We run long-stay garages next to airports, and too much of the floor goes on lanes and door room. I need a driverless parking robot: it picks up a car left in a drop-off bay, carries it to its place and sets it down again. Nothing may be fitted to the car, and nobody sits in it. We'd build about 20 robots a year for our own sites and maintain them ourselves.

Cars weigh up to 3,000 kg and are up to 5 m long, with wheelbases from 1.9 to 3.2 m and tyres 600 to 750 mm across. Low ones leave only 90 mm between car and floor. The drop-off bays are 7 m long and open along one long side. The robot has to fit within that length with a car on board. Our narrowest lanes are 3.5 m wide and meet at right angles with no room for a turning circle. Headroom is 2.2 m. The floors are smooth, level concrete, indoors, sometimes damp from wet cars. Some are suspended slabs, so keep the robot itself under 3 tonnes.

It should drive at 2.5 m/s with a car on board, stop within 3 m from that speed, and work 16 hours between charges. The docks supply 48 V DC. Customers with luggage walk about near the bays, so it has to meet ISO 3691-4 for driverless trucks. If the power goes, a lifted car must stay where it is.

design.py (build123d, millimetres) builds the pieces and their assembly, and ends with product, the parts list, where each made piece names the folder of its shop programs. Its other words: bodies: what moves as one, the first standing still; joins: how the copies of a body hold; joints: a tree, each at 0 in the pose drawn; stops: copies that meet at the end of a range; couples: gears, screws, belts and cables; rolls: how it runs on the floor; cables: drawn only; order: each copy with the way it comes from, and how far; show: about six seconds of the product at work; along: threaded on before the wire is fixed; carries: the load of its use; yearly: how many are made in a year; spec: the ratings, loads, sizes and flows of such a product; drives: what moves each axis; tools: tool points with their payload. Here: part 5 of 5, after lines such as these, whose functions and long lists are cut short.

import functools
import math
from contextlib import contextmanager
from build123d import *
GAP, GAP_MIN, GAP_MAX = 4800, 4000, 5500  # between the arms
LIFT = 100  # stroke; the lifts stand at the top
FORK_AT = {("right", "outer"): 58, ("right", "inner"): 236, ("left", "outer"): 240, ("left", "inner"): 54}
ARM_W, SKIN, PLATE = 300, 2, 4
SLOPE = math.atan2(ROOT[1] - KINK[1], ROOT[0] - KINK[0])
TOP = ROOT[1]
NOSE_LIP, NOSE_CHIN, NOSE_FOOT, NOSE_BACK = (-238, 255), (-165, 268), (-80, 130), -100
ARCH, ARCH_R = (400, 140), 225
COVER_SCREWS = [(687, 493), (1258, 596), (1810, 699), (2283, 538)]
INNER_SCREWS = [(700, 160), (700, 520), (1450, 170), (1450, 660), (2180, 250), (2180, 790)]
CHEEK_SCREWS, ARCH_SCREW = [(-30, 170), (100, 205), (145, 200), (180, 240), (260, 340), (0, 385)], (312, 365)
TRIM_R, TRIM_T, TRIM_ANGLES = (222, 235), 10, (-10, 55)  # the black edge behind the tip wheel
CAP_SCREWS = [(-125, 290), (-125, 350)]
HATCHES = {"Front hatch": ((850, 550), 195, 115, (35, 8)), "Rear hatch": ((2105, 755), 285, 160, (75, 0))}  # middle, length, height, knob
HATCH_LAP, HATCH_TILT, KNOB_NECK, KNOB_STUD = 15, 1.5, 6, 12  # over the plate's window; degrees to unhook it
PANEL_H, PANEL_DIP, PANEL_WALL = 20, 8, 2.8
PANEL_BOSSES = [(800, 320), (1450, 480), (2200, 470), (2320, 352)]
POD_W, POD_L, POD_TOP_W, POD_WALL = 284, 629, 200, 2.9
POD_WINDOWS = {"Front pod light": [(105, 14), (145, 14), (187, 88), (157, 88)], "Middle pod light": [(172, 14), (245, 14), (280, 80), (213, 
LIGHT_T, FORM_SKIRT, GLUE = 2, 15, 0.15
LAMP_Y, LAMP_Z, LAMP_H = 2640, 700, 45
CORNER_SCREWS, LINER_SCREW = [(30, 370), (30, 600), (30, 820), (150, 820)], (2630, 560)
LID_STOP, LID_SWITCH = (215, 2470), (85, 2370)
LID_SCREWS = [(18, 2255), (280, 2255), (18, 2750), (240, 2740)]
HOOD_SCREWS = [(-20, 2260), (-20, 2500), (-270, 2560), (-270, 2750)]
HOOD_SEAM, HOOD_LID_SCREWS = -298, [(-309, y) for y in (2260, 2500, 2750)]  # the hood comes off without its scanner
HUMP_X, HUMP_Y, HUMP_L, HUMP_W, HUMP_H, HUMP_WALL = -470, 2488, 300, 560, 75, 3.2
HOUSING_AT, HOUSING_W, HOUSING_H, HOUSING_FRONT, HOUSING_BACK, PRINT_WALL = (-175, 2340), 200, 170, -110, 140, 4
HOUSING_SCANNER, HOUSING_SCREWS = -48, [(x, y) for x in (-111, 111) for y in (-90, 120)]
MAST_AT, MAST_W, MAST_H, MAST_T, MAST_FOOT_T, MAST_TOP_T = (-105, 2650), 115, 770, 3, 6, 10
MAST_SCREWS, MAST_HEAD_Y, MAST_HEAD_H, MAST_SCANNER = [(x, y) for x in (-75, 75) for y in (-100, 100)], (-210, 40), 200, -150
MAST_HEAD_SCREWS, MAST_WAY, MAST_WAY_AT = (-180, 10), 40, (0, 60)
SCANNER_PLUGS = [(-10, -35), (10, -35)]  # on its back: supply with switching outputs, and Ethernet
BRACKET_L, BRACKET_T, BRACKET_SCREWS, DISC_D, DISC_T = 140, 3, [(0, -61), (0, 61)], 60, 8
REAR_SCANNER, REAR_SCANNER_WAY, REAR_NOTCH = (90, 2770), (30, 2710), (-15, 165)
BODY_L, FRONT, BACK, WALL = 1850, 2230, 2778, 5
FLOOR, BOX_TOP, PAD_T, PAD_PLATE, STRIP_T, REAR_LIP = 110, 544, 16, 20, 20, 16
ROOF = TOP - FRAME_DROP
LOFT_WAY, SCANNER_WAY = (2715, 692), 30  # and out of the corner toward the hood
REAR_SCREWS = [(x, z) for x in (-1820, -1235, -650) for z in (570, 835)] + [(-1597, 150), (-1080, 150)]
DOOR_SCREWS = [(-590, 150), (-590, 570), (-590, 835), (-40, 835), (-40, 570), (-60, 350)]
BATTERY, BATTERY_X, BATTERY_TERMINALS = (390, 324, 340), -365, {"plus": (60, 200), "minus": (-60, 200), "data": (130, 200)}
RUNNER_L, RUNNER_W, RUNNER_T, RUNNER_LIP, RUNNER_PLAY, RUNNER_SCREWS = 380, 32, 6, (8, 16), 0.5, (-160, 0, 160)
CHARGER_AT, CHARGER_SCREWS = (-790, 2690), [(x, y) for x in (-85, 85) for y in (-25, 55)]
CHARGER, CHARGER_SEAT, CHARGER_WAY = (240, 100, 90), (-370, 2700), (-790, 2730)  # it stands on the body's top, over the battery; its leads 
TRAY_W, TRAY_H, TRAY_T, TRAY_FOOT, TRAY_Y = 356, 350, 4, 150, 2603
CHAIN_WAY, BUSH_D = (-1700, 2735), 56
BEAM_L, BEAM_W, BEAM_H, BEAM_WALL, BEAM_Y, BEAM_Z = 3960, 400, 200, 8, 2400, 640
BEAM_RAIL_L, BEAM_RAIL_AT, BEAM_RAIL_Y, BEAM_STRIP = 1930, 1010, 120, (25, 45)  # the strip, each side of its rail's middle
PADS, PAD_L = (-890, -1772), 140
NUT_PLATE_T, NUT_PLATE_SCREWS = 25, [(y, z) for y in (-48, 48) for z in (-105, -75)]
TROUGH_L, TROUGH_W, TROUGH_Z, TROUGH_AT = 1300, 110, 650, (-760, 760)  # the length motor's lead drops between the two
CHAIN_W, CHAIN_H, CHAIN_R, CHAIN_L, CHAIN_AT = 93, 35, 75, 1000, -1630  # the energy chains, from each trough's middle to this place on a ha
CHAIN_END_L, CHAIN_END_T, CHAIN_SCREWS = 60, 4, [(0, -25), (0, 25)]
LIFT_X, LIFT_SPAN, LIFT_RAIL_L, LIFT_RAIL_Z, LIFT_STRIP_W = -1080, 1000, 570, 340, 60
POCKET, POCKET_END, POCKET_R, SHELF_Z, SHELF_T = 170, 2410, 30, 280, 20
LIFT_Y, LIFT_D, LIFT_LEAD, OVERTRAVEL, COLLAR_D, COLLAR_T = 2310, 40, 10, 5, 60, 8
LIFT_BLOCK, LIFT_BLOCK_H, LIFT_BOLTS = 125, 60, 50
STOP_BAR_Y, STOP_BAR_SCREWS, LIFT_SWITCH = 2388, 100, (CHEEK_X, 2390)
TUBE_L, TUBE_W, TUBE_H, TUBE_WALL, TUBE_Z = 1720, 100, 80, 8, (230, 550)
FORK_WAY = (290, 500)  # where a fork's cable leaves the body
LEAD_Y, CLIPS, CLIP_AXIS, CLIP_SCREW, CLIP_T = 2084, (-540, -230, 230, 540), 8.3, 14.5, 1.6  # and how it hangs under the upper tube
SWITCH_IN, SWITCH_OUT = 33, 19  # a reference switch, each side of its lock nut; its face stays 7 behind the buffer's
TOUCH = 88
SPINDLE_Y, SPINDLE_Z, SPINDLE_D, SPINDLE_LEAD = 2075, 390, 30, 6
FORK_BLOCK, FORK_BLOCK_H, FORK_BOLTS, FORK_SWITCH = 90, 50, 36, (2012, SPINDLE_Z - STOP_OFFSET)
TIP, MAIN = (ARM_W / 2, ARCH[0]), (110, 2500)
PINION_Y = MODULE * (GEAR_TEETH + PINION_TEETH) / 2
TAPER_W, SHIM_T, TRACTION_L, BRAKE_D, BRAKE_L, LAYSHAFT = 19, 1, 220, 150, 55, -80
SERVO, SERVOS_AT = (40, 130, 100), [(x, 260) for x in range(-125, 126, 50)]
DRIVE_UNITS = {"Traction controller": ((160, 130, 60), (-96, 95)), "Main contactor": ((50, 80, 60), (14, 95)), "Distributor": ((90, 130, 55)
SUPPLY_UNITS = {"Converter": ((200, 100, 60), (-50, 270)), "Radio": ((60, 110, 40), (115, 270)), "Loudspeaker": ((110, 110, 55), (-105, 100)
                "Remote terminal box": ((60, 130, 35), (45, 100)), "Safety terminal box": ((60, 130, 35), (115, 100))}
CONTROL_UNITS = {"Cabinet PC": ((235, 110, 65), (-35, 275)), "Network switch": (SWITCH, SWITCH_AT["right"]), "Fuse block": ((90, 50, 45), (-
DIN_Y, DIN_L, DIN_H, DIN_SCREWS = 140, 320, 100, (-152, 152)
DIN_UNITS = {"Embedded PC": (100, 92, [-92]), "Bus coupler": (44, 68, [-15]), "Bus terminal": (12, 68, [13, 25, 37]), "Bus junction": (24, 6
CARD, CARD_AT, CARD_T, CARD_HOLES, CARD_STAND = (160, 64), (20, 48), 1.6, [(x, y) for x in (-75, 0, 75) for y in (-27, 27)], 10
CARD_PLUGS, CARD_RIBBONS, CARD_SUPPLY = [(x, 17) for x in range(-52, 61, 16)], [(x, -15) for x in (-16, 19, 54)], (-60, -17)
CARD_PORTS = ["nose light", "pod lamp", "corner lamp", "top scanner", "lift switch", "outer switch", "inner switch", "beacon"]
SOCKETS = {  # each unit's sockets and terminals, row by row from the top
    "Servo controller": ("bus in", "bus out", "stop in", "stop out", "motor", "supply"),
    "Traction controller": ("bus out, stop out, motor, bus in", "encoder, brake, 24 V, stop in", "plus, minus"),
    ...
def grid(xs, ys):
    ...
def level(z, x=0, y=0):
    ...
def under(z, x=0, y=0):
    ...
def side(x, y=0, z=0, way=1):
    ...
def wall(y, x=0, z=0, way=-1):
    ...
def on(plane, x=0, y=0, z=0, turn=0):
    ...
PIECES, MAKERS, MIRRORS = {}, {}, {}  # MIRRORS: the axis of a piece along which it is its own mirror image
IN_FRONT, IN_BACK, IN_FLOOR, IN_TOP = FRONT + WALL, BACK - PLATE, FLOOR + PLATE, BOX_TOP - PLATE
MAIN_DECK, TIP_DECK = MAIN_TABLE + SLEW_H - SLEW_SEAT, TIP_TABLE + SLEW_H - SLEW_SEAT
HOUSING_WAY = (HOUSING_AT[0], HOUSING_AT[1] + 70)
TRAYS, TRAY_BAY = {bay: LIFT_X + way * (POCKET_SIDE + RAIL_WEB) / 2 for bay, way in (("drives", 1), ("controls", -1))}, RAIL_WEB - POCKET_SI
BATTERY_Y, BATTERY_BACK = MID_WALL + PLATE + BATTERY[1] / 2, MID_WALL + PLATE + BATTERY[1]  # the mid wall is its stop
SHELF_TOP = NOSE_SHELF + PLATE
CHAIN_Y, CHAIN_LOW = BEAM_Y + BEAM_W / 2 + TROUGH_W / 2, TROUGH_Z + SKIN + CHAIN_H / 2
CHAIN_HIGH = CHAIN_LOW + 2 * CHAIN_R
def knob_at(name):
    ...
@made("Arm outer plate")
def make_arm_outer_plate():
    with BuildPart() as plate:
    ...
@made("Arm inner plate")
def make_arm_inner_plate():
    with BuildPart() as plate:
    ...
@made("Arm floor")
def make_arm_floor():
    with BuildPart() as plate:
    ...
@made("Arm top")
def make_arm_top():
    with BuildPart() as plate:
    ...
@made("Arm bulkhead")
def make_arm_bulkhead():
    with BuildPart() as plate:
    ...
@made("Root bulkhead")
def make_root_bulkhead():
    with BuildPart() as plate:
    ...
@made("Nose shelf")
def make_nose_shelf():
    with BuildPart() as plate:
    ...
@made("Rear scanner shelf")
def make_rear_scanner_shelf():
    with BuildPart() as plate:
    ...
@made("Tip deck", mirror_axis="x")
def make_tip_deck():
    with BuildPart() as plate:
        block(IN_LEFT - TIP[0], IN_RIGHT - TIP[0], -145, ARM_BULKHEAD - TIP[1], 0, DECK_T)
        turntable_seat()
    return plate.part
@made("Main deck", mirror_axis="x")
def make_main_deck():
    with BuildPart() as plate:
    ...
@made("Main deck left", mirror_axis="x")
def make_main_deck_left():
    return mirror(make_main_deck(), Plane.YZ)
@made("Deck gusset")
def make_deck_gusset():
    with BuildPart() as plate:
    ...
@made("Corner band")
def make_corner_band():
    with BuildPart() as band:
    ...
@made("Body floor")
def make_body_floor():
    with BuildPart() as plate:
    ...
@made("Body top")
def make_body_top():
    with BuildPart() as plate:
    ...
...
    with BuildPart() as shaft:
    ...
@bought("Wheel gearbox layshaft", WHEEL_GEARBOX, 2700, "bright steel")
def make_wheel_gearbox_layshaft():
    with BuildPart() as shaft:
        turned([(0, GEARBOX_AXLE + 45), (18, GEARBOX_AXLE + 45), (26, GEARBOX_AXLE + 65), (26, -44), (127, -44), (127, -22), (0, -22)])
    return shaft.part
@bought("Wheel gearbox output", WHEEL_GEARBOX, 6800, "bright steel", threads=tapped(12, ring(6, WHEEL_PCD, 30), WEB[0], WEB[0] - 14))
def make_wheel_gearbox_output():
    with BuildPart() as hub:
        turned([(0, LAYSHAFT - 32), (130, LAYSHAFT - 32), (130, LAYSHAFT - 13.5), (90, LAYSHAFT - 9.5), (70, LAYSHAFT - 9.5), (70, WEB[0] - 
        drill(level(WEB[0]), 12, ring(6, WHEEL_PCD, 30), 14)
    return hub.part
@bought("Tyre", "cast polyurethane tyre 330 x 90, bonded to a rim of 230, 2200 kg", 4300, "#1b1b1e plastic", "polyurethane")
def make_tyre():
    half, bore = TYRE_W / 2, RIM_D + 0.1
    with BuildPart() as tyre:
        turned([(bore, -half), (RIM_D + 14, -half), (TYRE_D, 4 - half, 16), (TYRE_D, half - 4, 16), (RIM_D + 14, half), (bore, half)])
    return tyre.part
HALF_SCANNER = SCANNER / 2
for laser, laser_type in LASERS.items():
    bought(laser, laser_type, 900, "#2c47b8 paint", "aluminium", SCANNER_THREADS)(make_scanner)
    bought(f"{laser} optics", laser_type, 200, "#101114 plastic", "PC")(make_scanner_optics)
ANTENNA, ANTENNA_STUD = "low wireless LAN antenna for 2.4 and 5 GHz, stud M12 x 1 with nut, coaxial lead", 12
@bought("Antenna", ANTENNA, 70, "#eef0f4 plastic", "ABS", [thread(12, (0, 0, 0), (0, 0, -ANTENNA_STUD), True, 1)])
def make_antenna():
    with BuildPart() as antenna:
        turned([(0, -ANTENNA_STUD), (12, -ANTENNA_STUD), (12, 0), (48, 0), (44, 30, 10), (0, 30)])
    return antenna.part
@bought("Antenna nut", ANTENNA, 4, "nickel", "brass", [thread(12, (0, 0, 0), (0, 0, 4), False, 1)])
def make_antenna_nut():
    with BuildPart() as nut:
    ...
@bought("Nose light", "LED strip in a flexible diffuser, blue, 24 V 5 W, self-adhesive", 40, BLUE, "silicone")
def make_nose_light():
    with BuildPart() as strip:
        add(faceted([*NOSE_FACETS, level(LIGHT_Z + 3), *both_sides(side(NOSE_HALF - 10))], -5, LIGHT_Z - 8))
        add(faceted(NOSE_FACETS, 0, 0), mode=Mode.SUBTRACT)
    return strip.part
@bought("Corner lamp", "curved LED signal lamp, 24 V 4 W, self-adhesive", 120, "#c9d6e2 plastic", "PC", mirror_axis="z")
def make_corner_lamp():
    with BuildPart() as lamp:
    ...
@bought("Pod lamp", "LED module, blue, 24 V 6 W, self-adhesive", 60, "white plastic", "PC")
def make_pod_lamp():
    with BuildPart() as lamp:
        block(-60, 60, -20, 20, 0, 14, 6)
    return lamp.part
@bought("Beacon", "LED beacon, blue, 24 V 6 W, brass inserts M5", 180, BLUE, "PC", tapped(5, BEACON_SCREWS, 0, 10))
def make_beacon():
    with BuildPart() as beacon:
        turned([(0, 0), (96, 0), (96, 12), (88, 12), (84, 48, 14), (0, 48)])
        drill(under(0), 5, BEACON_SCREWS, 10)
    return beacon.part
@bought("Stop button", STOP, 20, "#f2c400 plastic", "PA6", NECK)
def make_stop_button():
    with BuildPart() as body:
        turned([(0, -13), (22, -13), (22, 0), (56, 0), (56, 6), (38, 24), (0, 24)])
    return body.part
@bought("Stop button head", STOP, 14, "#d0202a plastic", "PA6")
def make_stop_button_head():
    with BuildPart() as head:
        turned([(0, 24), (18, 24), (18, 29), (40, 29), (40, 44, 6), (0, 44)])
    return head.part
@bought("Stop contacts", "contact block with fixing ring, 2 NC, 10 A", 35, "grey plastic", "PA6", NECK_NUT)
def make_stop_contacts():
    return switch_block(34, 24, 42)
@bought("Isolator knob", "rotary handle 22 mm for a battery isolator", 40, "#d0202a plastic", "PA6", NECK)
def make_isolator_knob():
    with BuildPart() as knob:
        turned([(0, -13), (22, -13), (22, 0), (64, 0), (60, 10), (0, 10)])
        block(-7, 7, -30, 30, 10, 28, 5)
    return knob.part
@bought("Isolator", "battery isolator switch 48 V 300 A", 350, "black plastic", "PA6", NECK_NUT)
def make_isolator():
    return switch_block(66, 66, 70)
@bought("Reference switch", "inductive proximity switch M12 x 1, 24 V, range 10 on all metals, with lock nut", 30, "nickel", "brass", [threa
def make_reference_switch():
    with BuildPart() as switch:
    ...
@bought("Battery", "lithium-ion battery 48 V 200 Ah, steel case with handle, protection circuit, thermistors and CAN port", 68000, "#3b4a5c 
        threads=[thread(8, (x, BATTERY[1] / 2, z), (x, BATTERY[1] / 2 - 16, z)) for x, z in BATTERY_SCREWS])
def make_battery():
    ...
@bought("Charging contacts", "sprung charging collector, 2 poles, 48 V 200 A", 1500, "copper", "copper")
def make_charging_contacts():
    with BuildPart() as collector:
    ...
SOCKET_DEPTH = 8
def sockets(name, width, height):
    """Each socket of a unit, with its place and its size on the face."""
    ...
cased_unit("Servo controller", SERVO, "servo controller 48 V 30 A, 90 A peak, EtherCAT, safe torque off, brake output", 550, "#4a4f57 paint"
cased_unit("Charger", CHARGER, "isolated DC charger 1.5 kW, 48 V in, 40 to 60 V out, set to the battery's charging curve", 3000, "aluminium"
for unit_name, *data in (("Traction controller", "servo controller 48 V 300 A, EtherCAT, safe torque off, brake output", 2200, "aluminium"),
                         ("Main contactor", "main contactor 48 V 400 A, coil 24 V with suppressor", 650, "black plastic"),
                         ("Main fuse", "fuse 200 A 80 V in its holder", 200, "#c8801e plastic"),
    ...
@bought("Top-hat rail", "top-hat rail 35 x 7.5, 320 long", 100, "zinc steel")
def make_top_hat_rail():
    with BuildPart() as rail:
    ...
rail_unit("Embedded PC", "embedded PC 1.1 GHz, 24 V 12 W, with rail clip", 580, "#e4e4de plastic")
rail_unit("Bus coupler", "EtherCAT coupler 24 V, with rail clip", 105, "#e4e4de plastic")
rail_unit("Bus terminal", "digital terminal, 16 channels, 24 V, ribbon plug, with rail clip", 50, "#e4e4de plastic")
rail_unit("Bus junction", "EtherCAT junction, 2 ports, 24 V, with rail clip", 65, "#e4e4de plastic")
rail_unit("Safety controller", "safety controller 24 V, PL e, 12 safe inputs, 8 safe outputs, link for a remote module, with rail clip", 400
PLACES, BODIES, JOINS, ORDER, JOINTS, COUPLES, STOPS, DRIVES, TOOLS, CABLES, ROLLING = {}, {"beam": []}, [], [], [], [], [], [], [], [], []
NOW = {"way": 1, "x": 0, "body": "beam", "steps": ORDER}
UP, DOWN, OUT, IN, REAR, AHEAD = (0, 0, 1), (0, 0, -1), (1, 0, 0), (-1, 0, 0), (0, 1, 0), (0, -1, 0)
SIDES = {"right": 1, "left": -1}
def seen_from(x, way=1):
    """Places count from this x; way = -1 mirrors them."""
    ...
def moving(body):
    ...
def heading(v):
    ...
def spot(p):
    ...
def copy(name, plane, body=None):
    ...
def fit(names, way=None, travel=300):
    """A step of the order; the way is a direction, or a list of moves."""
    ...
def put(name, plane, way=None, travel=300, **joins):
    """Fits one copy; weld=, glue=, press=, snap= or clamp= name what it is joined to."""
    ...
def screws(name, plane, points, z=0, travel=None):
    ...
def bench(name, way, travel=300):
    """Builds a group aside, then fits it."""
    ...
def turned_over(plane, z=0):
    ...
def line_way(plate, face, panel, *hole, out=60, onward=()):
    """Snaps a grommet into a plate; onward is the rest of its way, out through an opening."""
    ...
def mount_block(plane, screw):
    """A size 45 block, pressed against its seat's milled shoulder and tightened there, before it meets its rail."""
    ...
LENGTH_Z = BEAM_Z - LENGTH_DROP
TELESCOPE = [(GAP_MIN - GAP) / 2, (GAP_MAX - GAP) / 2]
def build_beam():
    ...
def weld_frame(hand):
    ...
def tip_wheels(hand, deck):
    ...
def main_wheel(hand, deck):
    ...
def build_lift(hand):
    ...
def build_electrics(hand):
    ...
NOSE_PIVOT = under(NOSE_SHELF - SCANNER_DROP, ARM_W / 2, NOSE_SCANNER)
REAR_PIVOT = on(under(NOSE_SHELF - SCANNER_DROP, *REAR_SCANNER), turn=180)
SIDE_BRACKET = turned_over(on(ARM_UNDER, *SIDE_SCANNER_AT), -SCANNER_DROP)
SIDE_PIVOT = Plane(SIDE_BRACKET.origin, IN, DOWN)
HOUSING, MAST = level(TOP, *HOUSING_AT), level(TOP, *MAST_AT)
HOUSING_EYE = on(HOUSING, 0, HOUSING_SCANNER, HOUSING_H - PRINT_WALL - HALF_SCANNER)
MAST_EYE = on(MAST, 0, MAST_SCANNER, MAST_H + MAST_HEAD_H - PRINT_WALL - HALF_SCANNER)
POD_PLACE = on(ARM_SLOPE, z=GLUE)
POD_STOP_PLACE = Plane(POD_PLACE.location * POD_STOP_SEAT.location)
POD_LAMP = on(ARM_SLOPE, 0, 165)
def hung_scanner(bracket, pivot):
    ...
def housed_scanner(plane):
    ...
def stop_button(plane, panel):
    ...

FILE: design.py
def cover_arm(hand):
    hung_scanner(NOSE_PIVOT, NOSE_PIVOT)
    hung_scanner(SIDE_BRACKET, SIDE_PIVOT)
    put("Scanner guard", SIDE_PIVOT, DOWN)
    screws(button(5, 10), wall(SIDE_PIVOT.origin.Y + HALF_SCANNER + BRACKET_T, *tuple(SIDE_PIVOT.origin)[::2], 1), [(x, -z) for x, z in GUARD_SCREWS])
    faces = [side(0, way=-1), side(ARM_W)]
    with bench("nose", UP, 600):
        top = put("Nose top", level(0, ARM_W / 2))
        for x in (SKIN / 2, ARM_W - SKIN / 2):
            put("Nose cheek", side(x), DOWN, 500, weld=top)
        nose = put("Nose cap", level(0, ARM_W / 2), DOWN)
        for face in faces:
            screws("Tapping screw", face, [(face.x_dir.Y * y, z) for y, z in CAP_SCREWS])
        put("Nose light", level(0, ARM_W / 2), AHEAD, 100, glue=nose)
    for face in faces:
        screws(button(4, 8), face, [(face.x_dir.Y * y, z) for y, z in CHEEK_SCREWS])
    put("Arm inner cover", side(SKIN / 2), IN, 100)
    screws(button(4, 8), faces[0], [(-y, z) for y, z in INNER_SCREWS])
    outside = faces[1]
    with bench("arm cover", [(10, 0, 0), (0, 0, 900)]):
        cover = put(f"Arm cover {hand}", level(0))
        with bench("side panel", OUT):
            panel = put(f"Side panel {hand}", on(outside, z=GLUE))
            for y, z in PANEL_BOSSES:
                put("Panel boss", on(outside, y, z), IN, 50, glue=panel)
        screws(button(6, 12), side(ARM_W - SKIN, way=-1), [(-y, z) for y, z in PANEL_BOSSES])
        put("Pod lamp", POD_LAMP, UP, glue=cover)
        with bench("pod", ARM_SLOPE.z_dir):
            pod = put("Pod", POD_PLACE)
            stop_button(POD_STOP_PLACE, POD_WALL)
            panes = [("Pod nose light", POD_NOSE, 1), ("Pod roof light", POD_ROOF, 1), *((name, POD_SIDE, way) for name in (*POD_WINDOWS, "Pod bezel") for way in (1, -1))]
            for name, face, way in panes:
                with seen_from(ARM_W / 2, way):
                    face = Plane(on(POD_PLACE, -ARM_W / 2).location * face.location)
                    put(name, on(face, z=GLUE + LIGHT_T / 2), face.z_dir, 50, glue=pod)
        JOINS.append([pod, cover, "glue"])
    fit([copy("Large washer", on(outside, y, z)) for y, z in COVER_SCREWS], OUT, 50)
    screws(cap(8, 16, True), outside, COVER_SCREWS, 2)
    screws(button(4, 8), outside, [ARCH_SCREW])
    put("Arch trim", on(outside, *ARCH, TRIM_T / 2), OUT, 100, glue=cover)
    for name, (middle, length, *_) in HATCHES.items():
        seat = on(outside, *middle, -SKIN, math.degrees(SLOPE))
        with bench("hatch", [seat.x_dir * 14, seat.z_dir * 100]):
            lid = put(name, on(seat, z=SKIN / 2))
            put("Hatch tongue", on(seat, HATCH_LAP - length / 2), IN, 50, glue=lid)
        NOW["steps"][-1]["turn"] = {"at": spot(on(seat, -length / 2).origin), "axis": heading(seat.y_dir), "angle": -HATCH_TILT * NOW["way"]}
        put("Star knob", on(outside, *knob_at(name)), OUT, 100)


def build_mast():
    foot = put("Mast foot", MAST)
    sides = [put("Mast side", side(MAST_AT[0] + way * (MAST_W - MAST_T) / 2, MAST_AT[1], TOP), UP, weld=foot) for way in (1, -1)]
    put("Mast front", MAST, AHEAD, weld=sides)
    put("Mast back", MAST, REAR, weld=sides)
    top = on(MAST, z=MAST_H)
    put("Mast top", top, UP, weld=sides)
    line_way(foot, turned_over(on(MAST, *MAST_WAY_AT)), MAST_FOOT_T, MAST_WAY)
    put("Beacon", turned_over(on(top, *BEACON_AT)), DOWN, 100)
    screws(cap(5, 16), on(top, *BEACON_AT), BEACON_SCREWS, MAST_TOP_T)
    with bench("mast head", UP):
        put("Mast head", top)
        housed_scanner(MAST_EYE)
    for way in (1, -1):
        screws(button(4, 12), side(MAST_AT[0] + way * (MAST_W / 2 + PRINT_WALL + 0.1), MAST_AT[1], TOP + MAST_H, way), [(way * y, MAST_TOP_T / 2) for y in MAST_HEAD_SCREWS])


def cover_body(hand):
    back = wall(BACK + SKIN, way=1)
    hung_scanner(REAR_PIVOT, REAR_PIVOT)
    with bench("corner", (1, 1, 0), 400):
        liner = put(f"Corner liner {hand}", level(0))
        put(f"Corner cover {hand}", level(0), (1, 1, 0), glue=liner)
        put("Corner lamp", level(LAMP_Z + LAMP_H / 2), (1, 1, 0), glue=liner)
    screws(button(4, 8), back, [(-x, z) for x, z in CORNER_SCREWS])
    screws(button(4, 8), side(ARM_W), [LINER_SCREW])
    with bench("lid", UP):
        put("Corner lid", level(TOP - SKIN / 2))
        stop_button(level(TOP, *LID_STOP), SKIN)
        put("Isolator knob", level(TOP, *LID_SWITCH), UP, 60)
        put("Isolator", level(TOP - SKIN, *LID_SWITCH), DOWN, 150)
    screws(button(4, 8), level(TOP), LID_SCREWS)
    for name, plane, points in ((f"Rear cover {hand}", level(0), REAR_SCREWS), ("Battery door", wall(BACK + SKIN / 2), DOOR_SCREWS)):
        put(name, plane, REAR)
        screws(button(4, 8), back, [(-x, z) for x, z in points])
    off_the_roof = [(0, -40, 0), (0, 0, 300)]
    with bench("hood deck", off_the_roof):
        put(f"Hood deck {hand}", level(0))
        if hand == "left":
            put("Antenna", level(TOP, *ANTENNA_AT), UP, 50)
            put("Antenna nut", under(TOP - SKIN, *ANTENNA_AT), DOWN, 50)
    with bench("hood", off_the_roof):
        lid = put(f"Hood lid {hand}", level(0))
        with bench("hump", UP):
            hump = level(TOP + GLUE, HUMP_X, HUMP_Y)
            hood = put(f"Hood {hand}", hump)
            seat = Plane(hump.location * HANDLE_SEAT.location)
            put("Hood handle", seat, UP, 100)
            screws(button(5, 10), turned_over(seat, -HUMP_WALL), HANDLE_SCREWS)
        JOINS.append([hood, lid, "glue"])
    screws(button(4, 8), level(TOP), HOOD_SCREWS + HOOD_LID_SCREWS)
    if hand == "right":
        with bench("scanner housing", UP):
            housing = put("Scanner housing", HOUSING)
            housed_scanner(HOUSING_EYE)
            put("Scanner visor", wall(HOUSING_AT[1] + HOUSING_FRONT - LIGHT_T / 2, HOUSING_AT[0], TOP), AHEAD, 50, glue=housing)
            for way in (1, -1):
                with seen_from(HOUSING_AT[0], way):
                    put("Housing pane", side((HOUSING_W + LIGHT_T) / 2, HOUSING_AT[1], TOP), OUT, 50, glue=housing)
        screws(button(4, 12), HOUSING, HOUSING_SCREWS, PRINT_WALL)
    else:
        with bench("mast", UP):
            build_mast()
        screws(cap(8, 20), MAST, MAST_SCREWS, MAST_FOOT_T)


build_beam()
for hand, way in SIDES.items():
    with seen_from(way * GAP / 2, way), moving(f"{hand} half"):
        with bench(f"{hand} half", OUT, 2600):
            tip_deck, main_deck = weld_frame(hand)
            tip_wheels(hand, tip_deck)
            main_wheel(hand, main_deck)
            build_lift(hand)
            for x, y in grid(PADS, (BEAM_Y - BEAM_RAIL_Y, BEAM_Y + BEAM_RAIL_Y)):
                mount_block(under(BEAM_Z - STRIP_T, x, y), cap(10, 35))
            build_electrics(hand)
        screws(cap(8, 40), side(-BODY_L - NUT_PLATE_T, BEAM_Y, LENGTH_Z, -1), NUT_PLATE_SCREWS)
        cover_arm(hand)
        cover_body(hand)

# ================================================================ cables
# Supply rails
#   48 V, 120 A and 300 A peak, one a half, in 35 mm2: battery plus, 200 A fuse, isolator, contactor, traction controller; minus goes straight back.
#      The distributor lies across the contactor, in 25 mm2. Told by the PC over the bus, it precharges the controllers, and closes the charge contactor
#      once it measures the voltage of the charger, which the dock feeds through the contacts; it reads the battery by a CAN lead. Each servo controller has a fuse and a lead of its own
#      from it, behind the contactor: 25 A and 4 mm2, for the lift 40 A and 6 mm2. The converter has an input from each distributor,
#      15 A and 2.5 mm2, ahead of the contactor, and draws on the fuller battery; the lead from the right runs through the energy chains.
#   24 V, 20 A: the converter on the left supply tray has a fused output for each unit there, for the left controllers' logic and brakes,
#      and for the fuse block on the right, which does the same there.
# Drivers, in each half
#   traction motor 90 A: traction controller, 3 x 16 mm2 lead; its brake (24 V, 1.7 A) and encoder: the same controller, 5 and 6 mm leads
#   servo controllers, each with one hybrid lead for phases, encoder and brake (rated and peak current, phase cores):
#      0 and 4 the forks (18 A, 33 A, 4 mm2); 1 and 2 tip and main steering, 5 on the right the length motor (10 A, 29 A, 2.5 mm2); 3 the lift (25 A, 46 A, 6 mm2)
# Inputs and outputs
#   three reference switches a half, nose light, pod lamp, corner lamp, beacon, and the top scanner's supply and ready signal:
#      the interface card on the right, the remote terminal box on the left
#   all eight scanners send their scans by Ethernet to their half's switch, and so to the cabinet PC; radio and loudspeaker are on the same network
#   one EtherCAT line runs from the cabinet PC through the coupler, distributor and controllers, and through the energy chains to those of the left half
# Stop circuit, apart from the fieldbus
#   two stop buttons and three safety scanners a half (nose, side, rear), two channels each: the safety controller on the right,
#      its safety terminal box on the left. Their safe outputs feed each half's contactor coil, and the two channels of safe torque off that run,
#      with the 24 V, from controller to controller. At a stop the motors brake; then torque and contactors drop, and the spring brakes close.
# Plugs, lugs and ties aren't drawn
RED, BLACK, ORANGE, SIGNAL, GREEN, YELLOW = (f"{colour} plastic" for colour in ("#c0281e", "#17181b", "#f07818", "#8d9096", "#2f9e44", "#f2c400"))
BEND = 4  # diameters
SERVO_LEADS = [(11, 12), (11, 11), (11, 11), (12, 14), (11, 12), (11, 11)]  # each controller's supply lead and motor lead
THIN_LANES = ["side data", "nose data", "nose light", "pod lamp", "rear data", "top scanner", "beacon", "side", "nose", "pod stop", "lid stop", "rear", "top data", "antenna",
              "brake", "encoder", "battery data", "fork switch", "lift switch", "corner lamp", "bus"]
LANES = {**dict(zip(THIN_LANES, grid((2707, 2714, 2721), range(480, 523, 7)))),  # y and z in the trunk
         "coil": (2728, 508), "stop": (2728, 515), "24 V": (2728, 522), "converter": (2736, 512), "second supply": (2752, 520), "traction": (2752, 520), "fork": (2744, FORK_WAY[1]), "lift": (2755, 486),
         **dict(zip(("tip steering", "main steering", "plus", "minus", "to isolator", "from isolator"), grid((2731, 2744, 2757), (484, 497))))}
LOOP_Y, LOOP_IN, LOOP_Z, UNDER_TUBE = 2196, 160, 400, TUBE_Z[1] - TUBE_H / 2 - CLIP_AXIS  # the lifts' loops
CHAIN_ENDS = GAP / 2 + CHAIN_AT + CHAIN_END_L / 2, TROUGH_AT[1] + CHAIN_END_L / 2  # from the beam's middle
CHAIN_BEND = (CHAIN_L - math.pi * CHAIN_R + sum(CHAIN_ENDS)) / 2
CHAIN_LANES = [(-17, 26), (-9, 14), (-2, 4), (5, -6), (15, -20), (0, -32)]  # x in the bush, y in the chain


def mark(point, body=None, radius=None):
    return body or NOW["body"], Vector(spot(point)), radius


def cable(d, finish, *corners):
    """A cable along these corners, which it rounds."""
    marks = [c if isinstance(c[0], str) else mark(c) for c in corners]
    legs = [b[1] - a[1] for a, b in zip(marks, marks[1:])]
    wanted = [0, *((radius or BEND * d) * math.tan(math.radians(a.get_angle(b)) / 2) for a, b, (_, _, radius) in zip(legs, legs[1:], marks[1:])), 0]
    room = [min(1, leg.length / (a + b + 1e-9)) for leg, a, b in zip(legs, wanted, wanted[1:])]
    back = [0, *(w * min(pair) for w, pair in zip(wanted[1:], zip(room, room[1:]))), 0]
    through = []
    for k, leg in enumerate(legs):
        way = leg.normalized()
        for body, point in ((marks[k][0], marks[k][1] + way * back[k]), (marks[k + 1][0], marks[k + 1][1] - way * back[k + 1])):
            if not through or (point - Vector(through[-1][1])).length > 0.5:
                through.append([body, [round(c, 1) for c in point], [round(c, 3) for c in way]])
    CABLES.append({"d": d, "finish": finish, "through": through})


def on_tray(bay, x, y, depth):
    return TRAYS[bay] - NOW["way"] * x, TRAY_Y + depth, IN_FLOOR + y


def socket(name, label, k=0):
    """Where a lead ends in a unit of this half; k counts the copies."""
    if name in DIN_UNITS:
        width, depth, places = DIN_UNITS[name]
        size, at = (width, DIN_H, depth), (places[k], DIN_Y)
    else:
        size, at = {**DRIVE_UNITS, **(CONTROL_UNITS if NOW["way"] > 0 else SUPPLY_UNITS), "Servo controller": (SERVO, SERVOS_AT[k])}[name]
    (x, y), _ = sockets(name, *size[:2])[label]
    return on_tray("drives" if name in (*DRIVE_UNITS, "Servo controller") else "controls", at[0] + x, at[1] + y, size[2] - SOCKET_DEPTH)


def servo(k, label="motor"):
    return socket("Servo controller", label, k)


def card_plug(x, y):
    return on_tray("controls", CARD_AT[0] + x, CARD_AT[1] + y, CARD_STAND + CARD_T)


def port(label):
    return card_plug(*CARD_PLUGS[CARD_PORTS.index(label)]) if NOW["way"] > 0 else socket("Remote terminal box", label)


def safe(label):
    return socket("Safety controller" if NOW["way"] > 0 else "Safety terminal box", label)


def rise(start, y, z):
    """From a socket up into a lane of the trunk."""
    return [start, (start[0], y, start[2]), (start[0], y, z)]


def jumper(d, finish, a, b, y=0):
    y = max(y, max(a[1], b[1]) + BEND * d + 4)
    cable(d, finish, a, (a[0], y, a[2]), (b[0], y, b[2]), b)


def link(d, finish, a, b, lane):
    cable(d, finish, *rise(a, *LANES[lane]), *rise(b, *LANES[lane])[::-1])


def along_trunk(start, lane, x):
    return [*rise(start, *LANES[lane]), (x, *LANES[lane])]


def into_corner(d, finish, start, lane, x, end):
    """Along the trunk, up behind the motors, and in from the side."""
    cable(d, finish, *along_trunk(start, lane, x), (x, LANES[lane][0], end[2]), (x, *end[1:]), end)


def into_arm(d, finish, start, lane, x, y, *rest):
    cable(d, finish, *along_trunk(start, lane, x), (x, y, LANES[lane][1]), *rest)


def into_loft(d, finish, start, lane, x, z, *rest):
    """Up the corner, and back through the arm's inner plate under the roof."""
    y = LANES[lane][0]
    cable(d, finish, *along_trunk(start, lane, 34), (34, y, z), (x, y, z), *rest)


def onto_charger(x, y, label):
    """Up through the body's top and across to the charger; a farther lead passes over a nearer one."""
    (across, back), _ = sockets("Charger", *CHARGER[:2])[label]
    end = CHARGER_SEAT[0] + NOW["way"] * across, CHARGER_SEAT[1] + back, BOX_TOP + CHARGER[2] - SOCKET_DEPTH
    z = BOX_TOP + 240 + end[0] / 5
    return [(x, y, z), (end[0], end[1], z), end]


def lay_power():
    plus, minus, data = ((BATTERY_X + NOW["way"] * x, BATTERY_BACK + 8, IN_FLOOR + RUNNER_T + z) for x, z in BATTERY_TERMINALS.values())
    live, switched, ground = socket("Main contactor", "in"), socket("Main contactor", "out"), socket("Traction controller", "minus")
    link(12, RED, plus, socket("Main fuse", "in"), "plus")
    for start, lane, x, y in ((socket("Main fuse", "out"), "to isolator", 245, -15), (live, "from isolator", 232, 15)):
        into_corner(12, RED, start, lane, x, (LID_SWITCH[0] + 33, LID_SWITCH[1] + y, TOP - 60))
    jumper(12, RED, switched, socket("Traction controller", "plus"))
    link(12, BLACK, minus, ground, "minus")
    link(5, SIGNAL, data, socket("Distributor", "battery"), "battery data")
    for finish, stud, label in ((RED, live, "live"), (RED, switched, "switched"), (BLACK, ground, "minus")):
        jumper(10, finish, stud, socket("Distributor", label))
    for finish, pole, y in ((RED, "plus", CHARGER_AT[1] + 32), (BLACK, "minus", CHARGER_AT[1] + 48)):
        start, x = socket("Distributor", f"charge {pole}"), CHARGER_AT[0] - NOW["way"] * 14
        cable(10, finish, (CHARGER_AT[0], y, FLOOR), *onto_charger(CHARGER_AT[0], y, f"dock {pole}"))
        cable(10, finish, start, (start[0], y, start[2]), (x, y, start[2]), *onto_charger(x, y, f"battery {pole}"))


def onto_carriage(d, finish, start, lane, way, lift, shift, *rest):
    """Through the front wall, round a hanging loop and along the upper tube to a fork's drive."""
    out, back, y = LIFT_X + way * FORK_WAY[0] + shift, LIFT_X + way * LOOP_IN + shift, LOOP_Y - shift
    cable(d, finish, *along_trunk(start, lane, out), (out, y, LANES[lane][1]), (out, y, LOOP_Z - 90),
          *(mark(p, lift) for p in [(back, y, LOOP_Z - 40), (back, y, UNDER_TUBE), (back, LEAD_Y + shift, UNDER_TUBE), *((LIFT_X + way * v, *yz) for v, *yz in rest)]))


def lay_drives(hand):
    seat, controller = MAIN_DECK + MOTOR_Z, functools.partial(socket, "Traction controller")
    into_corner(22, ORANGE, controller("motor"), "traction", 212, (MAIN[0] + 35, MAIN[1] - 85, seat + 150))
    into_corner(5, SIGNAL, controller("brake"), "brake", 205, (MAIN[0] + BRAKE_D / 2, MAIN[1], seat + TRACTION_L + 25))
    into_corner(6, SIGNAL, controller("encoder"), "encoder", 168, (MAIN[0] + 29, MAIN[1], seat + TRACTION_L + BRAKE_L + 18))
    tip = TIP[1] + PINION_Y, TIP_DECK + MOTOR_Z + 112
    into_arm(SERVO_LEADS[1][1], ORANGE, servo(1), "tip steering", 224, tip[0], (224, *tip), (TIP[0] + 38, *tip))
    into_corner(SERVO_LEADS[2][1], ORANGE, servo(2), "main steering", 186, (MAIN[0] + 38, MAIN[1] + PINION_Y, seat + 112))
    link(SERVO_LEADS[3][1], ORANGE, servo(3), (LIFT_X, LIFT_Y + 305, SHELF_Z - LIFT_BLOCK_H - 56), "lift")
    motor = SPINDLE_END + FORK_BLOCK_H + FORK_SOCKET[0]
    for k, way in ((0, 1), (4, -1)):
        onto_carriage(SERVO_LEADS[k][1], ORANGE, servo(k), "fork", way, f"{hand} lift", 0, (motor, LEAD_Y, UNDER_TUBE), (motor, LEAD_Y, SPINDLE_Z + FORK_SOCKET[1]))
    jumper(6, GREEN, socket("Distributor", "bus out"), controller("bus in"))
    before = controller
    for k in range(6 if hand == "right" else 5):
        jumper(SERVO_LEADS[k][0], BLACK, socket("Distributor", f"servo {k}"), servo(k, "supply"))
        jumper(6, GREEN, before("bus out"), servo(k, "bus in"))
        jumper(7, YELLOW, before("stop out"), servo(k, "stop in"))
        before = functools.partial(servo, k)


def lay_scanners(hand):
    """Each has two leads: one for its supply and its switching outputs, one for its scans."""
    for k, (x, z) in enumerate(SCANNER_PLUGS):
        finish, lane, start = (GREEN, "{} data", functools.partial(socket, "Network switch")) if k else (YELLOW, "{}", safe)
        plug = lambda eye, way=1: (eye.origin.X + x, eye.origin.Y + way * HALF_SCANNER, eye.origin.Z + z * eye.z_dir.Z)
        end = plug(SIDE_PIVOT)
        way = SIDE_PIVOT.origin.X + x / 2, SIDE_PIVOT.origin.Y + 114
        into_arm(6, finish, start("side"), lane.format("side"), *way, (*way, end[2]), (end[0], end[1] + 20, end[2]), end)
        end = plug(NOSE_PIVOT)
        into_arm(6, finish, start("nose"), lane.format("nose"), 268 + 8 * k, 230, (end[0], 25, 330), (end[0], 25, end[2]), end)
        end, way = plug(REAR_PIVOT, -1), (REAR_SCANNER_WAY[0] + x / 2, LANES[lane.format("rear")][0])
        cable(6, finish, *along_trunk(start("rear"), lane.format("rear"), way[0]), (*way, MAIN_DECK - 40), (end[0], end[1] - 32, SHELF_TOP + 60), (end[0], end[1] - 32, end[2]), end)
        finish, lane, first = (GREEN, "top data", start("top")) if k else (SIGNAL, "top scanner", port("top scanner"))
        if hand == "right":
            end, way = plug(HOUSING_EYE), (HOUSING_WAY[0] + x / 2, HOUSING_WAY[1])
            rest = (way[0], LANES[lane][0], ROOF - 9), (*way, ROOF - 9), (*way, end[2]), (end[0], end[1] + 20, end[2])
        else:
            end, way = plug(MAST_EYE), (MAST_AT[0] + x, MAST_AT[1] - 36)
            rest = (way[0], LANES[lane][0], TOP + 60), (*way, TOP + MAST_H - 70), (*way, end[2])
        into_loft(6, finish, first, lane, way[0], LOFT_WAY[1] + 5, *rest, end)


def lay_signals(hand):
    nose = NOSE_PIVOT.origin
    into_arm(4, SIGNAL, port("nose light"), "nose light", 260, 230, (nose.X, 0, LIGHT_Z), (nose.X, NOSE_LIP[0] + 6, LIGHT_Z))
    turn, lamp = POD_LAMP.from_local_coords((94, 70, 7)), [tuple(POD_LAMP.from_local_coords((x, 0, 7))) for x in (94, 60)]
    into_arm(4, SIGNAL, port("pod lamp"), "pod lamp", turn.X, turn.Y, tuple(turn), *lamp)
    contacts, below = (POD_STOP_PLACE.from_local_coords((0, 0, -POD_WALL - depth)) for depth in (42, 66))
    into_arm(5, YELLOW, safe("pod stop"), "pod stop", 252, below.Y, (252, below.Y, below.Z), tuple(below), tuple(contacts))
    x, z = LID_STOP[0] - 4, TOP - 85
    cable(5, YELLOW, *along_trunk(safe("lid stop"), "lid stop", x), (x, LANES["lid stop"][0], z), (x, LID_STOP[1], z), (x, LID_STOP[1], TOP - SKIN - 42))
    into_corner(4, SIGNAL, port("corner lamp"), "corner lamp", 262, (ARM_W, *LAMP_WAY))
    if hand == "left":
        (x, y), top = MAST_AT, TOP + MAST_H
        into_loft(4, SIGNAL, port("beacon"), "beacon", x, LOFT_WAY[1] - 7, (x, LANES["beacon"][0], TOP + 60), (x, y - 22, top - 70), (x, y - 22, top + 40), (x, y + BEACON_AT[1], top + 40), (x, y + BEACON_AT[1], top))
        x, z = ANTENNA_AT[0], ROOF - 11
        into_loft(4, BLACK, socket("Radio", "antenna"), "antenna", x, LOFT_WAY[1] - 7, (x, LANES["antenna"][0], z), (x, ANTENNA_AT[1] + 7, z), (x, ANTENNA_AT[1], TOP - SKIN - ANTENNA_STUD))
    switch, lane = (LIFT_X + LIFT_SWITCH[0], LIFT_SWITCH[1]), LANES["lift switch"]
    cable(4, SIGNAL, *rise(port("lift switch"), *lane), *rise((*switch, SHELF_Z - 45), *lane)[::-1], (*switch, SHELF_Z - SWITCH_OUT))
    turn, shift = SPINDLE_END + SWITCH_OUT + 18, 14
    for label, way in (("outer switch", 1), ("inner switch", -1)):
        onto_carriage(4, SIGNAL, port(label), "fork switch", way, f"{hand} lift", shift, (turn, LEAD_Y + shift, UNDER_TUBE), (turn, FORK_SWITCH[0], UNDER_TUBE), (turn, *FORK_SWITCH), (SPINDLE_END + SWITCH_OUT, *FORK_SWITCH))


def lay_controls(hand):
    if hand == "right":
        source, bus, over = "Fuse block", socket("Bus junction", "bus out"), TRAY_Y + 110
        network = {"port 1": "Cabinet PC", "port 2": "Safety controller"}
        jumper(6, GREEN, socket("Cabinet PC", "watch"), socket("Embedded PC", "watch"))
        jumper(6, GREEN, socket("Cabinet PC", "bus"), socket("Bus coupler", "bus in"))
        jumper(4, BLACK, socket(source, "card"), card_plug(*CARD_SUPPLY))
        for k, at in enumerate(CARD_RIBBONS):
            jumper(1.5, SIGNAL, socket("Bus terminal", "ribbon", k), card_plug(*at))
    else:
        source, bus, over = "Converter", socket("Remote terminal box", "bus out"), 0
        network = {"port 1": "Radio", "port 2": "Loudspeaker"}
        link(9, BLACK, socket("Distributor", "converter"), socket(source, "supply"), "converter")
    for name in sockets(source, 1, 1):
        if name in SOCKETS:
            jumper(4, BLACK, socket(source, name), socket(name, "supply"), over)
    for label, name in network.items():
        jumper(6, GREEN, socket("Network switch", label), socket(name, "network"))
    link(6, GREEN, bus, socket("Distributor", "bus in"), "bus")
    link(7, BLACK, socket(source, "drives"), socket("Traction controller", "24 V"), "24 V")
    link(5, YELLOW, safe("coil"), socket("Main contactor", "coil"), "coil")
    link(5, YELLOW, safe("stop out"), socket("Traction controller", "stop in"), "stop")


def through_chain(y):
    """Round the energy chain's bend, from its end on the half to its end in the trough."""
    x = CHAIN_BEND + CHAIN_R - GAP / 2
    return [mark((CHAIN_ENDS[0] - GAP / 2, y, CHAIN_HIGH)), *(mark((x, y, z), "beam", CHAIN_R) for z in (CHAIN_HIGH, CHAIN_LOW)), mark((CHAIN_ENDS[1] - GAP / 2, y, CHAIN_LOW), "beam")]


def into_trough(start, k, lane=None):
    """From a socket, up through the body's top, through the chain and on along the trough."""
    x, y, lane = CHAIN_WAY[0] + CHAIN_LANES[k][0], CHAIN_Y + CHAIN_LANES[k][1], lane or (CHAIN_WAY[1] + 3, 521 - 9 * k)
    floor = [mark((CHAIN_ENDS[1] - GAP / 2 - back, y, z), "beam") for back, z in ((100, CHAIN_LOW), (200, TROUGH_Z + 8))]
    return [*(mark(p) for p in (*rise(start, *lane), (x, *lane), (x, lane[0], CHAIN_HIGH), (x, y, CHAIN_HIGH))), *through_chain(y), *floor]


ends, feeds = {}, {}
for hand, way in SIDES.items():
    with seen_from(way * GAP / 2, way), moving(f"{hand} half"):
        lay_power()
        lay_drives(hand)
        lay_scanners(hand)
        lay_signals(hand)
        lay_controls(hand)
        for strand in (-1.5, -0.5, 0.5, 1.5):
            cable(CHAIN_W // 4, BLACK, *through_chain(CHAIN_Y + strand * (CHAIN_W // 4)))
        if hand == "right":
            starts = [socket("Fuse block", "supply"), socket("Bus junction", "other half"), safe("link"), socket("Network switch", "other half"), servo(5)]
            feed = socket("Distributor", "converter")
        else:
            starts = [socket("Converter", "other half"), socket("Remote terminal box", "bus in"), safe("link"), socket("Network switch", "other half")]
            feed = socket("Converter", "second supply")
        ends[hand] = [into_trough(start, k) for k, start in enumerate(starts)]
        feeds[hand] = into_trough(feed, 5, LANES["second supply"])
for d, finish, right, left in zip((8, 6, 5, 6), (BLACK, GREEN, YELLOW, GREEN), *ends.values()):
    cable(d, finish, *right, *left[::-1])
lane_y = CHAIN_Y + CHAIN_LANES[4][1]
cable(SERVO_LEADS[5][1], ORANGE, *ends["right"][4], (80, lane_y, TROUGH_Z + 8), (0, lane_y, LENGTH_Z), (0, BEAM_Y + 185, LENGTH_Z))
cable(9, BLACK, *feeds["right"], *feeds["left"][::-1])

def copies(name):
    return [place * MAKERS[name]() for place in PLACES[name]]


if __name__ == "__main__":
    assembly = Compound(children=[
        *copies("Beam"),  # Beam
        *copies("Beam cap"),  # Beam cap
        *copies("Beam rail strip"),  # Beam rail strip
        *copies("Screw block seat"),  # Screw block seat
        *copies("Beam rail"),  # Beam rail
        *copies("Cap screw M12x40"),  # Cap screw M12x40
        *copies("Cable trough"),  # Cable trough
        *copies("Weld nut M6"),  # Weld nut M6
        *copies("Button screw M5x8"),  # Button screw M5x8
        *copies("Energy chain end"),  # Energy chain end
        *copies("Button screw M6x12"),  # Button screw M6x12
        *copies("Length motor"),  # Length motor
        *copies("Length motor output"),  # Length motor output
        *copies("Cap screw M5x16"),  # Cap screw M5x16
        *copies("Screw block"),  # Screw block
        *copies("Buffer"),  # Buffer
        *copies("Cap screw M8x60"),  # Cap screw M8x60
        *copies("Right length screw"),  # Right length screw
        *copies("Right length nut"),  # Right length nut
        *copies("Nut plate"),  # Nut plate
        *copies("Cap screw M6x25"),  # Cap screw M6x25
        *copies("Spindle bearing inner ring"),  # Spindle bearing inner ring
        *copies("Spindle bearing outer ring"),  # Spindle bearing outer ring
        *copies("Length thrust block"),  # Length thrust block
        *copies("Length thrust bearing inner ring"),  # Length thrust bearing inner ring
        *copies("Length thrust bearing outer ring"),  # Length thrust bearing outer ring
        *copies("Lock nut GUK20"),  # Lock nut GUK20
        *copies("Bearing cover"),  # Bearing cover
        *copies("Cap screw M6x16"),  # Cap screw M6x16
        *copies("Left length screw"),  # Left length screw
        *copies("Left length nut"),  # Left length nut
        *copies("Body floor"),  # Body floor
        *copies("Weld nut M8"),  # Weld nut M8
        *copies("Front wall"),  # Front wall
        *copies("Lift shelf"),  # Lift shelf
        *copies("Cross wall"),  # Cross wall
        *copies("Diaphragm"),  # Diaphragm
        *copies("End wall"),  # End wall
        *copies("End mid wall"),  # End mid wall
        *copies("Battery mid wall"),  # Battery mid wall
        *copies("Lift mid wall"),  # Lift mid wall
        *copies("Pad bearer"),  # Pad bearer
        *copies("Tray post"),  # Tray post
        *copies("Main deck"),  # Main deck
        *copies("Body top"),  # Body top
        *copies("Rear wall"),  # Rear wall
        *copies("Arm inner plate"),  # Arm inner plate
        *copies("Deck gusset"),  # Deck gusset
        *copies("Root bulkhead"),  # Root bulkhead
        *copies("Arm bulkhead"),  # Arm bulkhead
        *copies("Arm floor"),  # Arm floor
        *copies("Arm top"),  # Arm top
        *copies("Tip deck"),  # Tip deck
        *copies("Nose shelf"),  # Nose shelf
        *copies("Arm outer plate"),  # Arm outer plate
        *copies("Corner band"),  # Corner band
        *copies("Roof"),  # Roof
        *copies("Rear scanner shelf"),  # Rear scanner shelf
        *copies("Chain driver"),  # Chain driver
        *copies("Guide pad"),  # Guide pad
        *copies("Lift rail strip"),  # Lift rail strip
        *copies("Cable bush 30 in 20"),  # Cable bush 30 in 20
        *copies("Cable bush 56 in 4"),  # Cable bush 56 in 4
        *copies("Cable bush 30 in 4"),  # Cable bush 30 in 4
        *copies("Cable bush 56 in 5"),  # Cable bush 56 in 5
        *copies("Cable frame 116 x 60 in 4"),  # Cable frame 116 x 60 in 4
        *copies("Cable frame 70 x 75 in 5"),  # Cable frame 70 x 75 in 5
        *copies("Cable frame 70 x 75 in 4"),  # Cable frame 70 x 75 in 4
        *copies("Slewing inner ring"),  # Slewing inner ring
        *copies("Slewing outer ring"),  # Slewing outer ring
        *copies("Turntable"),  # Turntable
        *copies("Cap screw M8x30"),  # Cap screw M8x30
        *copies("Ring gear"),  # Ring gear
        *copies("Cap screw M8x50"),  # Cap screw M8x50
        *copies("Cap screw M8x35"),  # Cap screw M8x35
        *copies("King post"),  # King post
        *copies("Axle"),  # Axle
        *copies("Cap screw M12x45"),  # Cap screw M12x45
        *copies("Hub"),  # Hub
        *copies("Hub bearing inner ring"),  # Hub bearing inner ring
        *copies("Hub bearing outer ring"),  # Hub bearing outer ring
        *copies("Hub seal"),  # Hub seal
        *copies("Hub spacer"),  # Hub spacer
        *copies("Hub shim"),  # Hub shim
        *copies("Lock nut GUK35"),  # Lock nut GUK35
        *copies("Hub cap"),  # Hub cap
        *copies("Rim"),  # Rim
        *copies("Tyre"),  # Tyre
        *copies("Cap screw M12x25"),  # Cap screw M12x25
        *copies("Dowel"),  # Dowel
        *copies("Pillar"),  # Pillar
        *copies("Tip motor plate"),  # Tip motor plate
        *copies("Gear guard"),  # Gear guard
        *copies("Steering motor"),  # Steering motor
        *copies("Steering motor shaft"),  # Steering motor shaft
        *copies("Cap screw M6x20"),  # Cap screw M6x20
        *copies("Pinion"),  # Pinion
        *copies("Shaft washer"),  # Shaft washer
        *copies("Button screw M10x20"),  # Button screw M10x20
        *copies("Cap screw M8x65"),  # Cap screw M8x65
        *copies("Wheel gearbox"),  # Wheel gearbox
        *copies("Wheel gearbox input"),  # Wheel gearbox input
        *copies("Wheel gearbox layshaft"),  # Wheel gearbox layshaft
        *copies("Wheel gearbox output"),  # Wheel gearbox output
        *copies("Coupling hub"),  # Coupling hub
        *copies("Coupling spider"),  # Coupling spider
        *copies("Main motor plate"),  # Main motor plate
        *copies("Traction stator"),  # Traction stator
        *copies("Traction rotor"),  # Traction rotor
        *copies("Cap screw M8x25"),  # Cap screw M8x25
        *copies("Traction brake"),  # Traction brake
        *copies("Traction brake disc"),  # Traction brake disc
        *copies("Cap screw M6x65"),  # Cap screw M6x65
        *copies("Traction encoder"),  # Traction encoder
        *copies("Cap screw M4x10"),  # Cap screw M4x10
        *copies("Lift rail"),  # Lift rail
        *copies("Reference switch"),  # Reference switch
        *copies("Centre upright"),  # Centre upright
        *copies("Lower carriage tube"),  # Lower carriage tube
        *copies("Upper carriage tube"),  # Upper carriage tube
        *copies("Tongue"),  # Tongue
        *copies("Tongue cheek"),  # Tongue cheek
        *copies("Spindle bulkhead"),  # Spindle bulkhead
        *copies("Carriage upright"),  # Carriage upright
        *copies("Fork rail strip"),  # Fork rail strip
        *copies("Cable clip"),  # Cable clip
        *copies("Button screw M5x10"),  # Button screw M5x10
        *copies("Fork rail"),  # Fork rail
        *copies("Guide block 45"),  # Guide block 45
        *copies("Cap screw M10x40"),  # Cap screw M10x40
        *copies("Centre block"),  # Centre block
        *copies("Cap screw M8x100"),  # Cap screw M8x100
        *copies("Fork spindle"),  # Fork spindle
        *copies("Fork nut"),  # Fork nut
        *copies("Nut block"),  # Nut block
        *copies("Fork thrust bearing inner ring"),  # Fork thrust bearing inner ring
        *copies("Fork thrust bearing outer ring"),  # Fork thrust bearing outer ring
        *copies("Fork thrust block"),  # Fork thrust block
        *copies("Fork motor"),  # Fork motor
        *copies("Fork motor output"),  # Fork motor output
        *copies("Cap screw M8x80"),  # Cap screw M8x80
        *copies("Guide block 35"),  # Guide block 35
        *copies("Fork shank"),  # Fork shank
        *copies("Fork inner web"),  # Fork inner web
        *copies("Fork flange"),  # Fork flange
        *copies("Fork outer web"),  # Fork outer web
        *copies("Fork tip"),  # Fork tip
        *copies("Tyre strip"),  # Tyre strip
        *copies("Countersunk screw M8x16"),  # Countersunk screw M8x16
        *copies("Tyre roller"),  # Tyre roller
        *copies("Roller axle"),  # Roller axle
        *copies("Set screw M5x10"),  # Set screw M5x10
        *copies("Cap screw M10x35"),  # Cap screw M10x35
        *copies("Lift screw"),  # Lift screw
        *copies("Lift nut"),  # Lift nut
        *copies("Stop collar"),  # Stop collar
        *copies("Lock nut GUK30"),  # Lock nut GUK30
        *copies("Lift thrust bearing inner ring"),  # Lift thrust bearing inner ring
        *copies("Lift thrust bearing outer ring"),  # Lift thrust bearing outer ring
        *copies("Lift thrust block"),  # Lift thrust block
        *copies("Lift motor"),  # Lift motor
        *copies("Lift motor output"),  # Lift motor output
        *copies("Cap screw M10x90"),  # Cap screw M10x90
        *copies("Stop bar"),  # Stop bar
        *copies("Button screw M6x25"),  # Button screw M6x25
        *copies("Carriage cover"),  # Carriage cover
        *copies("Button screw M8x50"),  # Button screw M8x50
        *copies("Battery runner"),  # Battery runner
        *copies("Countersunk screw M5x10"),  # Countersunk screw M5x10
        *copies("Battery"),  # Battery
        *copies("Battery clamp"),  # Battery clamp
        *copies("Cap screw M8x16"),  # Cap screw M8x16
        *copies("Charging contacts"),  # Charging contacts
        *copies("Charger"),  # Charger
        *copies("Cap screw M4x16"),  # Cap screw M4x16
        *copies("Drive tray"),  # Drive tray
        *copies("Traction controller"),  # Traction controller
        *copies("Cap screw M4x8"),  # Cap screw M4x8
        *copies("Main contactor"),  # Main contactor
        *copies("Distributor"),  # Distributor
        *copies("Main fuse"),  # Main fuse
        *copies("Servo controller"),  # Servo controller
        *copies("Cap screw M5x10"),  # Cap screw M5x10
        *copies("Control tray"),  # Control tray
        *copies("Cabinet PC"),  # Cabinet PC
        *copies("Network switch"),  # Network switch
        *copies("Fuse block"),  # Fuse block
        *copies("Top-hat rail"),  # Top-hat rail
        *copies("Safety controller"),  # Safety controller
        *copies("Bus junction"),  # Bus junction
        *copies("Bus terminal"),  # Bus terminal
        *copies("Bus coupler"),  # Bus coupler
        *copies("Embedded PC"),  # Embedded PC
        *copies("Card standoff"),  # Card standoff
        *copies("Interface card"),  # Interface card
        *copies("Cap screw M3x6"),  # Cap screw M3x6
        *copies("Cap screw M8x40"),  # Cap screw M8x40
        *copies("Scanner bracket"),  # Scanner bracket
        *copies("Safety scanner"),  # Safety scanner
        *copies("Safety scanner optics"),  # Safety scanner optics
        *copies("Clamp disc"),  # Clamp disc
        *copies("Cap screw M8x20"),  # Cap screw M8x20
        *copies("Scanner guard"),  # Scanner guard
        *copies("Nose top"),  # Nose top
        *copies("Nose cheek"),  # Nose cheek
        *copies("Nose cap"),  # Nose cap
        *copies("Tapping screw"),  # Tapping screw
        *copies("Nose light"),  # Nose light
        *copies("Button screw M4x8"),  # Button screw M4x8
        *copies("Arm inner cover"),  # Arm inner cover
        *copies("Arm cover right"),  # Arm cover right
        *copies("Side panel right"),  # Side panel right
        *copies("Panel boss"),  # Panel boss
        *copies("Pod lamp"),  # Pod lamp
        *copies("Pod"),  # Pod
        *copies("Stop button"),  # Stop button
        *copies("Stop button head"),  # Stop button head
        *copies("Stop contacts"),  # Stop contacts
        *copies("Pod nose light"),  # Pod nose light
        *copies("Pod roof light"),  # Pod roof light
        *copies("Front pod light"),  # Front pod light
        *copies("Middle pod light"),  # Middle pod light
        *copies("Rear pod light"),  # Rear pod light
        *copies("Pod bezel"),  # Pod bezel
        *copies("Large washer"),  # Large washer
        *copies("Button screw M8x16"),  # Button screw M8x16
        *copies("Arch trim"),  # Arch trim
        *copies("Front hatch"),  # Front hatch
        *copies("Hatch tongue"),  # Hatch tongue
        *copies("Star knob"),  # Star knob
        *copies("Rear hatch"),  # Rear hatch
        *copies("Corner liner right"),  # Corner liner right
        *copies("Corner cover right"),  # Corner cover right
        *copies("Corner lamp"),  # Corner lamp
        *copies("Corner lid"),  # Corner lid
        *copies("Isolator knob"),  # Isolator knob
        *copies("Isolator"),  # Isolator
        *copies("Rear cover right"),  # Rear cover right
        *copies("Battery door"),  # Battery door
        *copies("Hood deck right"),  # Hood deck right
        *copies("Hood lid right"),  # Hood lid right
        *copies("Hood right"),  # Hood right
        *copies("Hood handle"),  # Hood handle
        *copies("Scanner housing"),  # Scanner housing
        *copies("Scanner"),  # Scanner
        *copies("Scanner optics"),  # Scanner optics
        *copies("Button screw M4x12"),  # Button screw M4x12
        *copies("Scanner visor"),  # Scanner visor
        *copies("Housing pane"),  # Housing pane
        *copies("Main deck left"),  # Main deck left
        *copies("Supply tray"),  # Supply tray
        *copies("Converter"),  # Converter
        *copies("Radio"),  # Radio
        *copies("Loudspeaker"),  # Loudspeaker
        *copies("Remote terminal box"),  # Remote terminal box
        *copies("Safety terminal box"),  # Safety terminal box
        *copies("Arm cover left"),  # Arm cover left
        *copies("Side panel left"),  # Side panel left
        *copies("Corner liner left"),  # Corner liner left
        *copies("Corner cover left"),  # Corner cover left
        *copies("Rear cover left"),  # Rear cover left
        *copies("Hood deck left"),  # Hood deck left
        *copies("Antenna"),  # Antenna
        *copies("Antenna nut"),  # Antenna nut
        *copies("Hood lid left"),  # Hood lid left
        *copies("Hood left"),  # Hood left
        *copies("Mast foot"),  # Mast foot
        *copies("Mast side"),  # Mast side
        *copies("Mast front"),  # Mast front
        *copies("Mast back"),  # Mast back
        *copies("Mast top"),  # Mast top
        *copies("Cable bush 40 in 6"),  # Cable bush 40 in 6
        *copies("Beacon"),  # Beacon
        *copies("Mast head"),  # Mast head
    ])

FORKS = [f"{hand} {which} fork" for hand, which in FORK_AT]
OPEN = {name: 170 if "outer" in name else 200 for name in FORKS}
LIFTS = [f"{hand} lift" for hand in SIDES]
STEERING = [f"{hand} {wheels} steering" for hand in SIDES for wheels in ("tip", "main")]

product = {
    "name": "Car parking robot",
    "yearly": 20,
    "pieces": {name: PIECES[name] for name in PLACES},
    "bodies": BODIES,
    "joins": JOINS,
    "joints": JOINTS,
    "stops": STOPS,
    "couples": COUPLES,
    "drives": DRIVES,
    "tools": TOOLS,
    "carries": [{"on": [tool["on"] for tool in TOOLS], "newtons": 29400}],
    "rolls": {"along": [0, -1, 0], "wheels": ROLLING},
    "cables": CABLES,
    "order": ORDER,
    "show": [
        {"move": {**dict.fromkeys(LIFTS, -LIFT), **OPEN}, "seconds": 0.8},
        {"move": {"roll": 1500}, "seconds": 1},
        {"move": dict.fromkeys(FORKS, TOUCH), "seconds": 0.5},  # lowered, the forks only touch the tyres: they are clear of the floor before they take the car
        {"move": dict.fromkeys(LIFTS, -LIFT / 2), "seconds": 0.4},
        {"move": dict.fromkeys(FORKS, 0), "seconds": 0.5},
        {"move": dict.fromkeys(LIFTS, 0), "seconds": 0.4},
        {"move": {"roll": 0}, "seconds": 1},
        {"move": dict.fromkeys(STEERING, 90), "seconds": 0.8},
        {"move": {"right half": TELESCOPE[0]}, "seconds": 0.8},
        {"move": {"right half": TELESCOPE[1]}, "seconds": 1},
    ],
    "spec": {"grams": 2400000,
             "size": [GAP + 2 * (ARM_W + PANEL_H), 3080, 1881], "volts": 48, "watts": 900, "run_hours": 16},
}
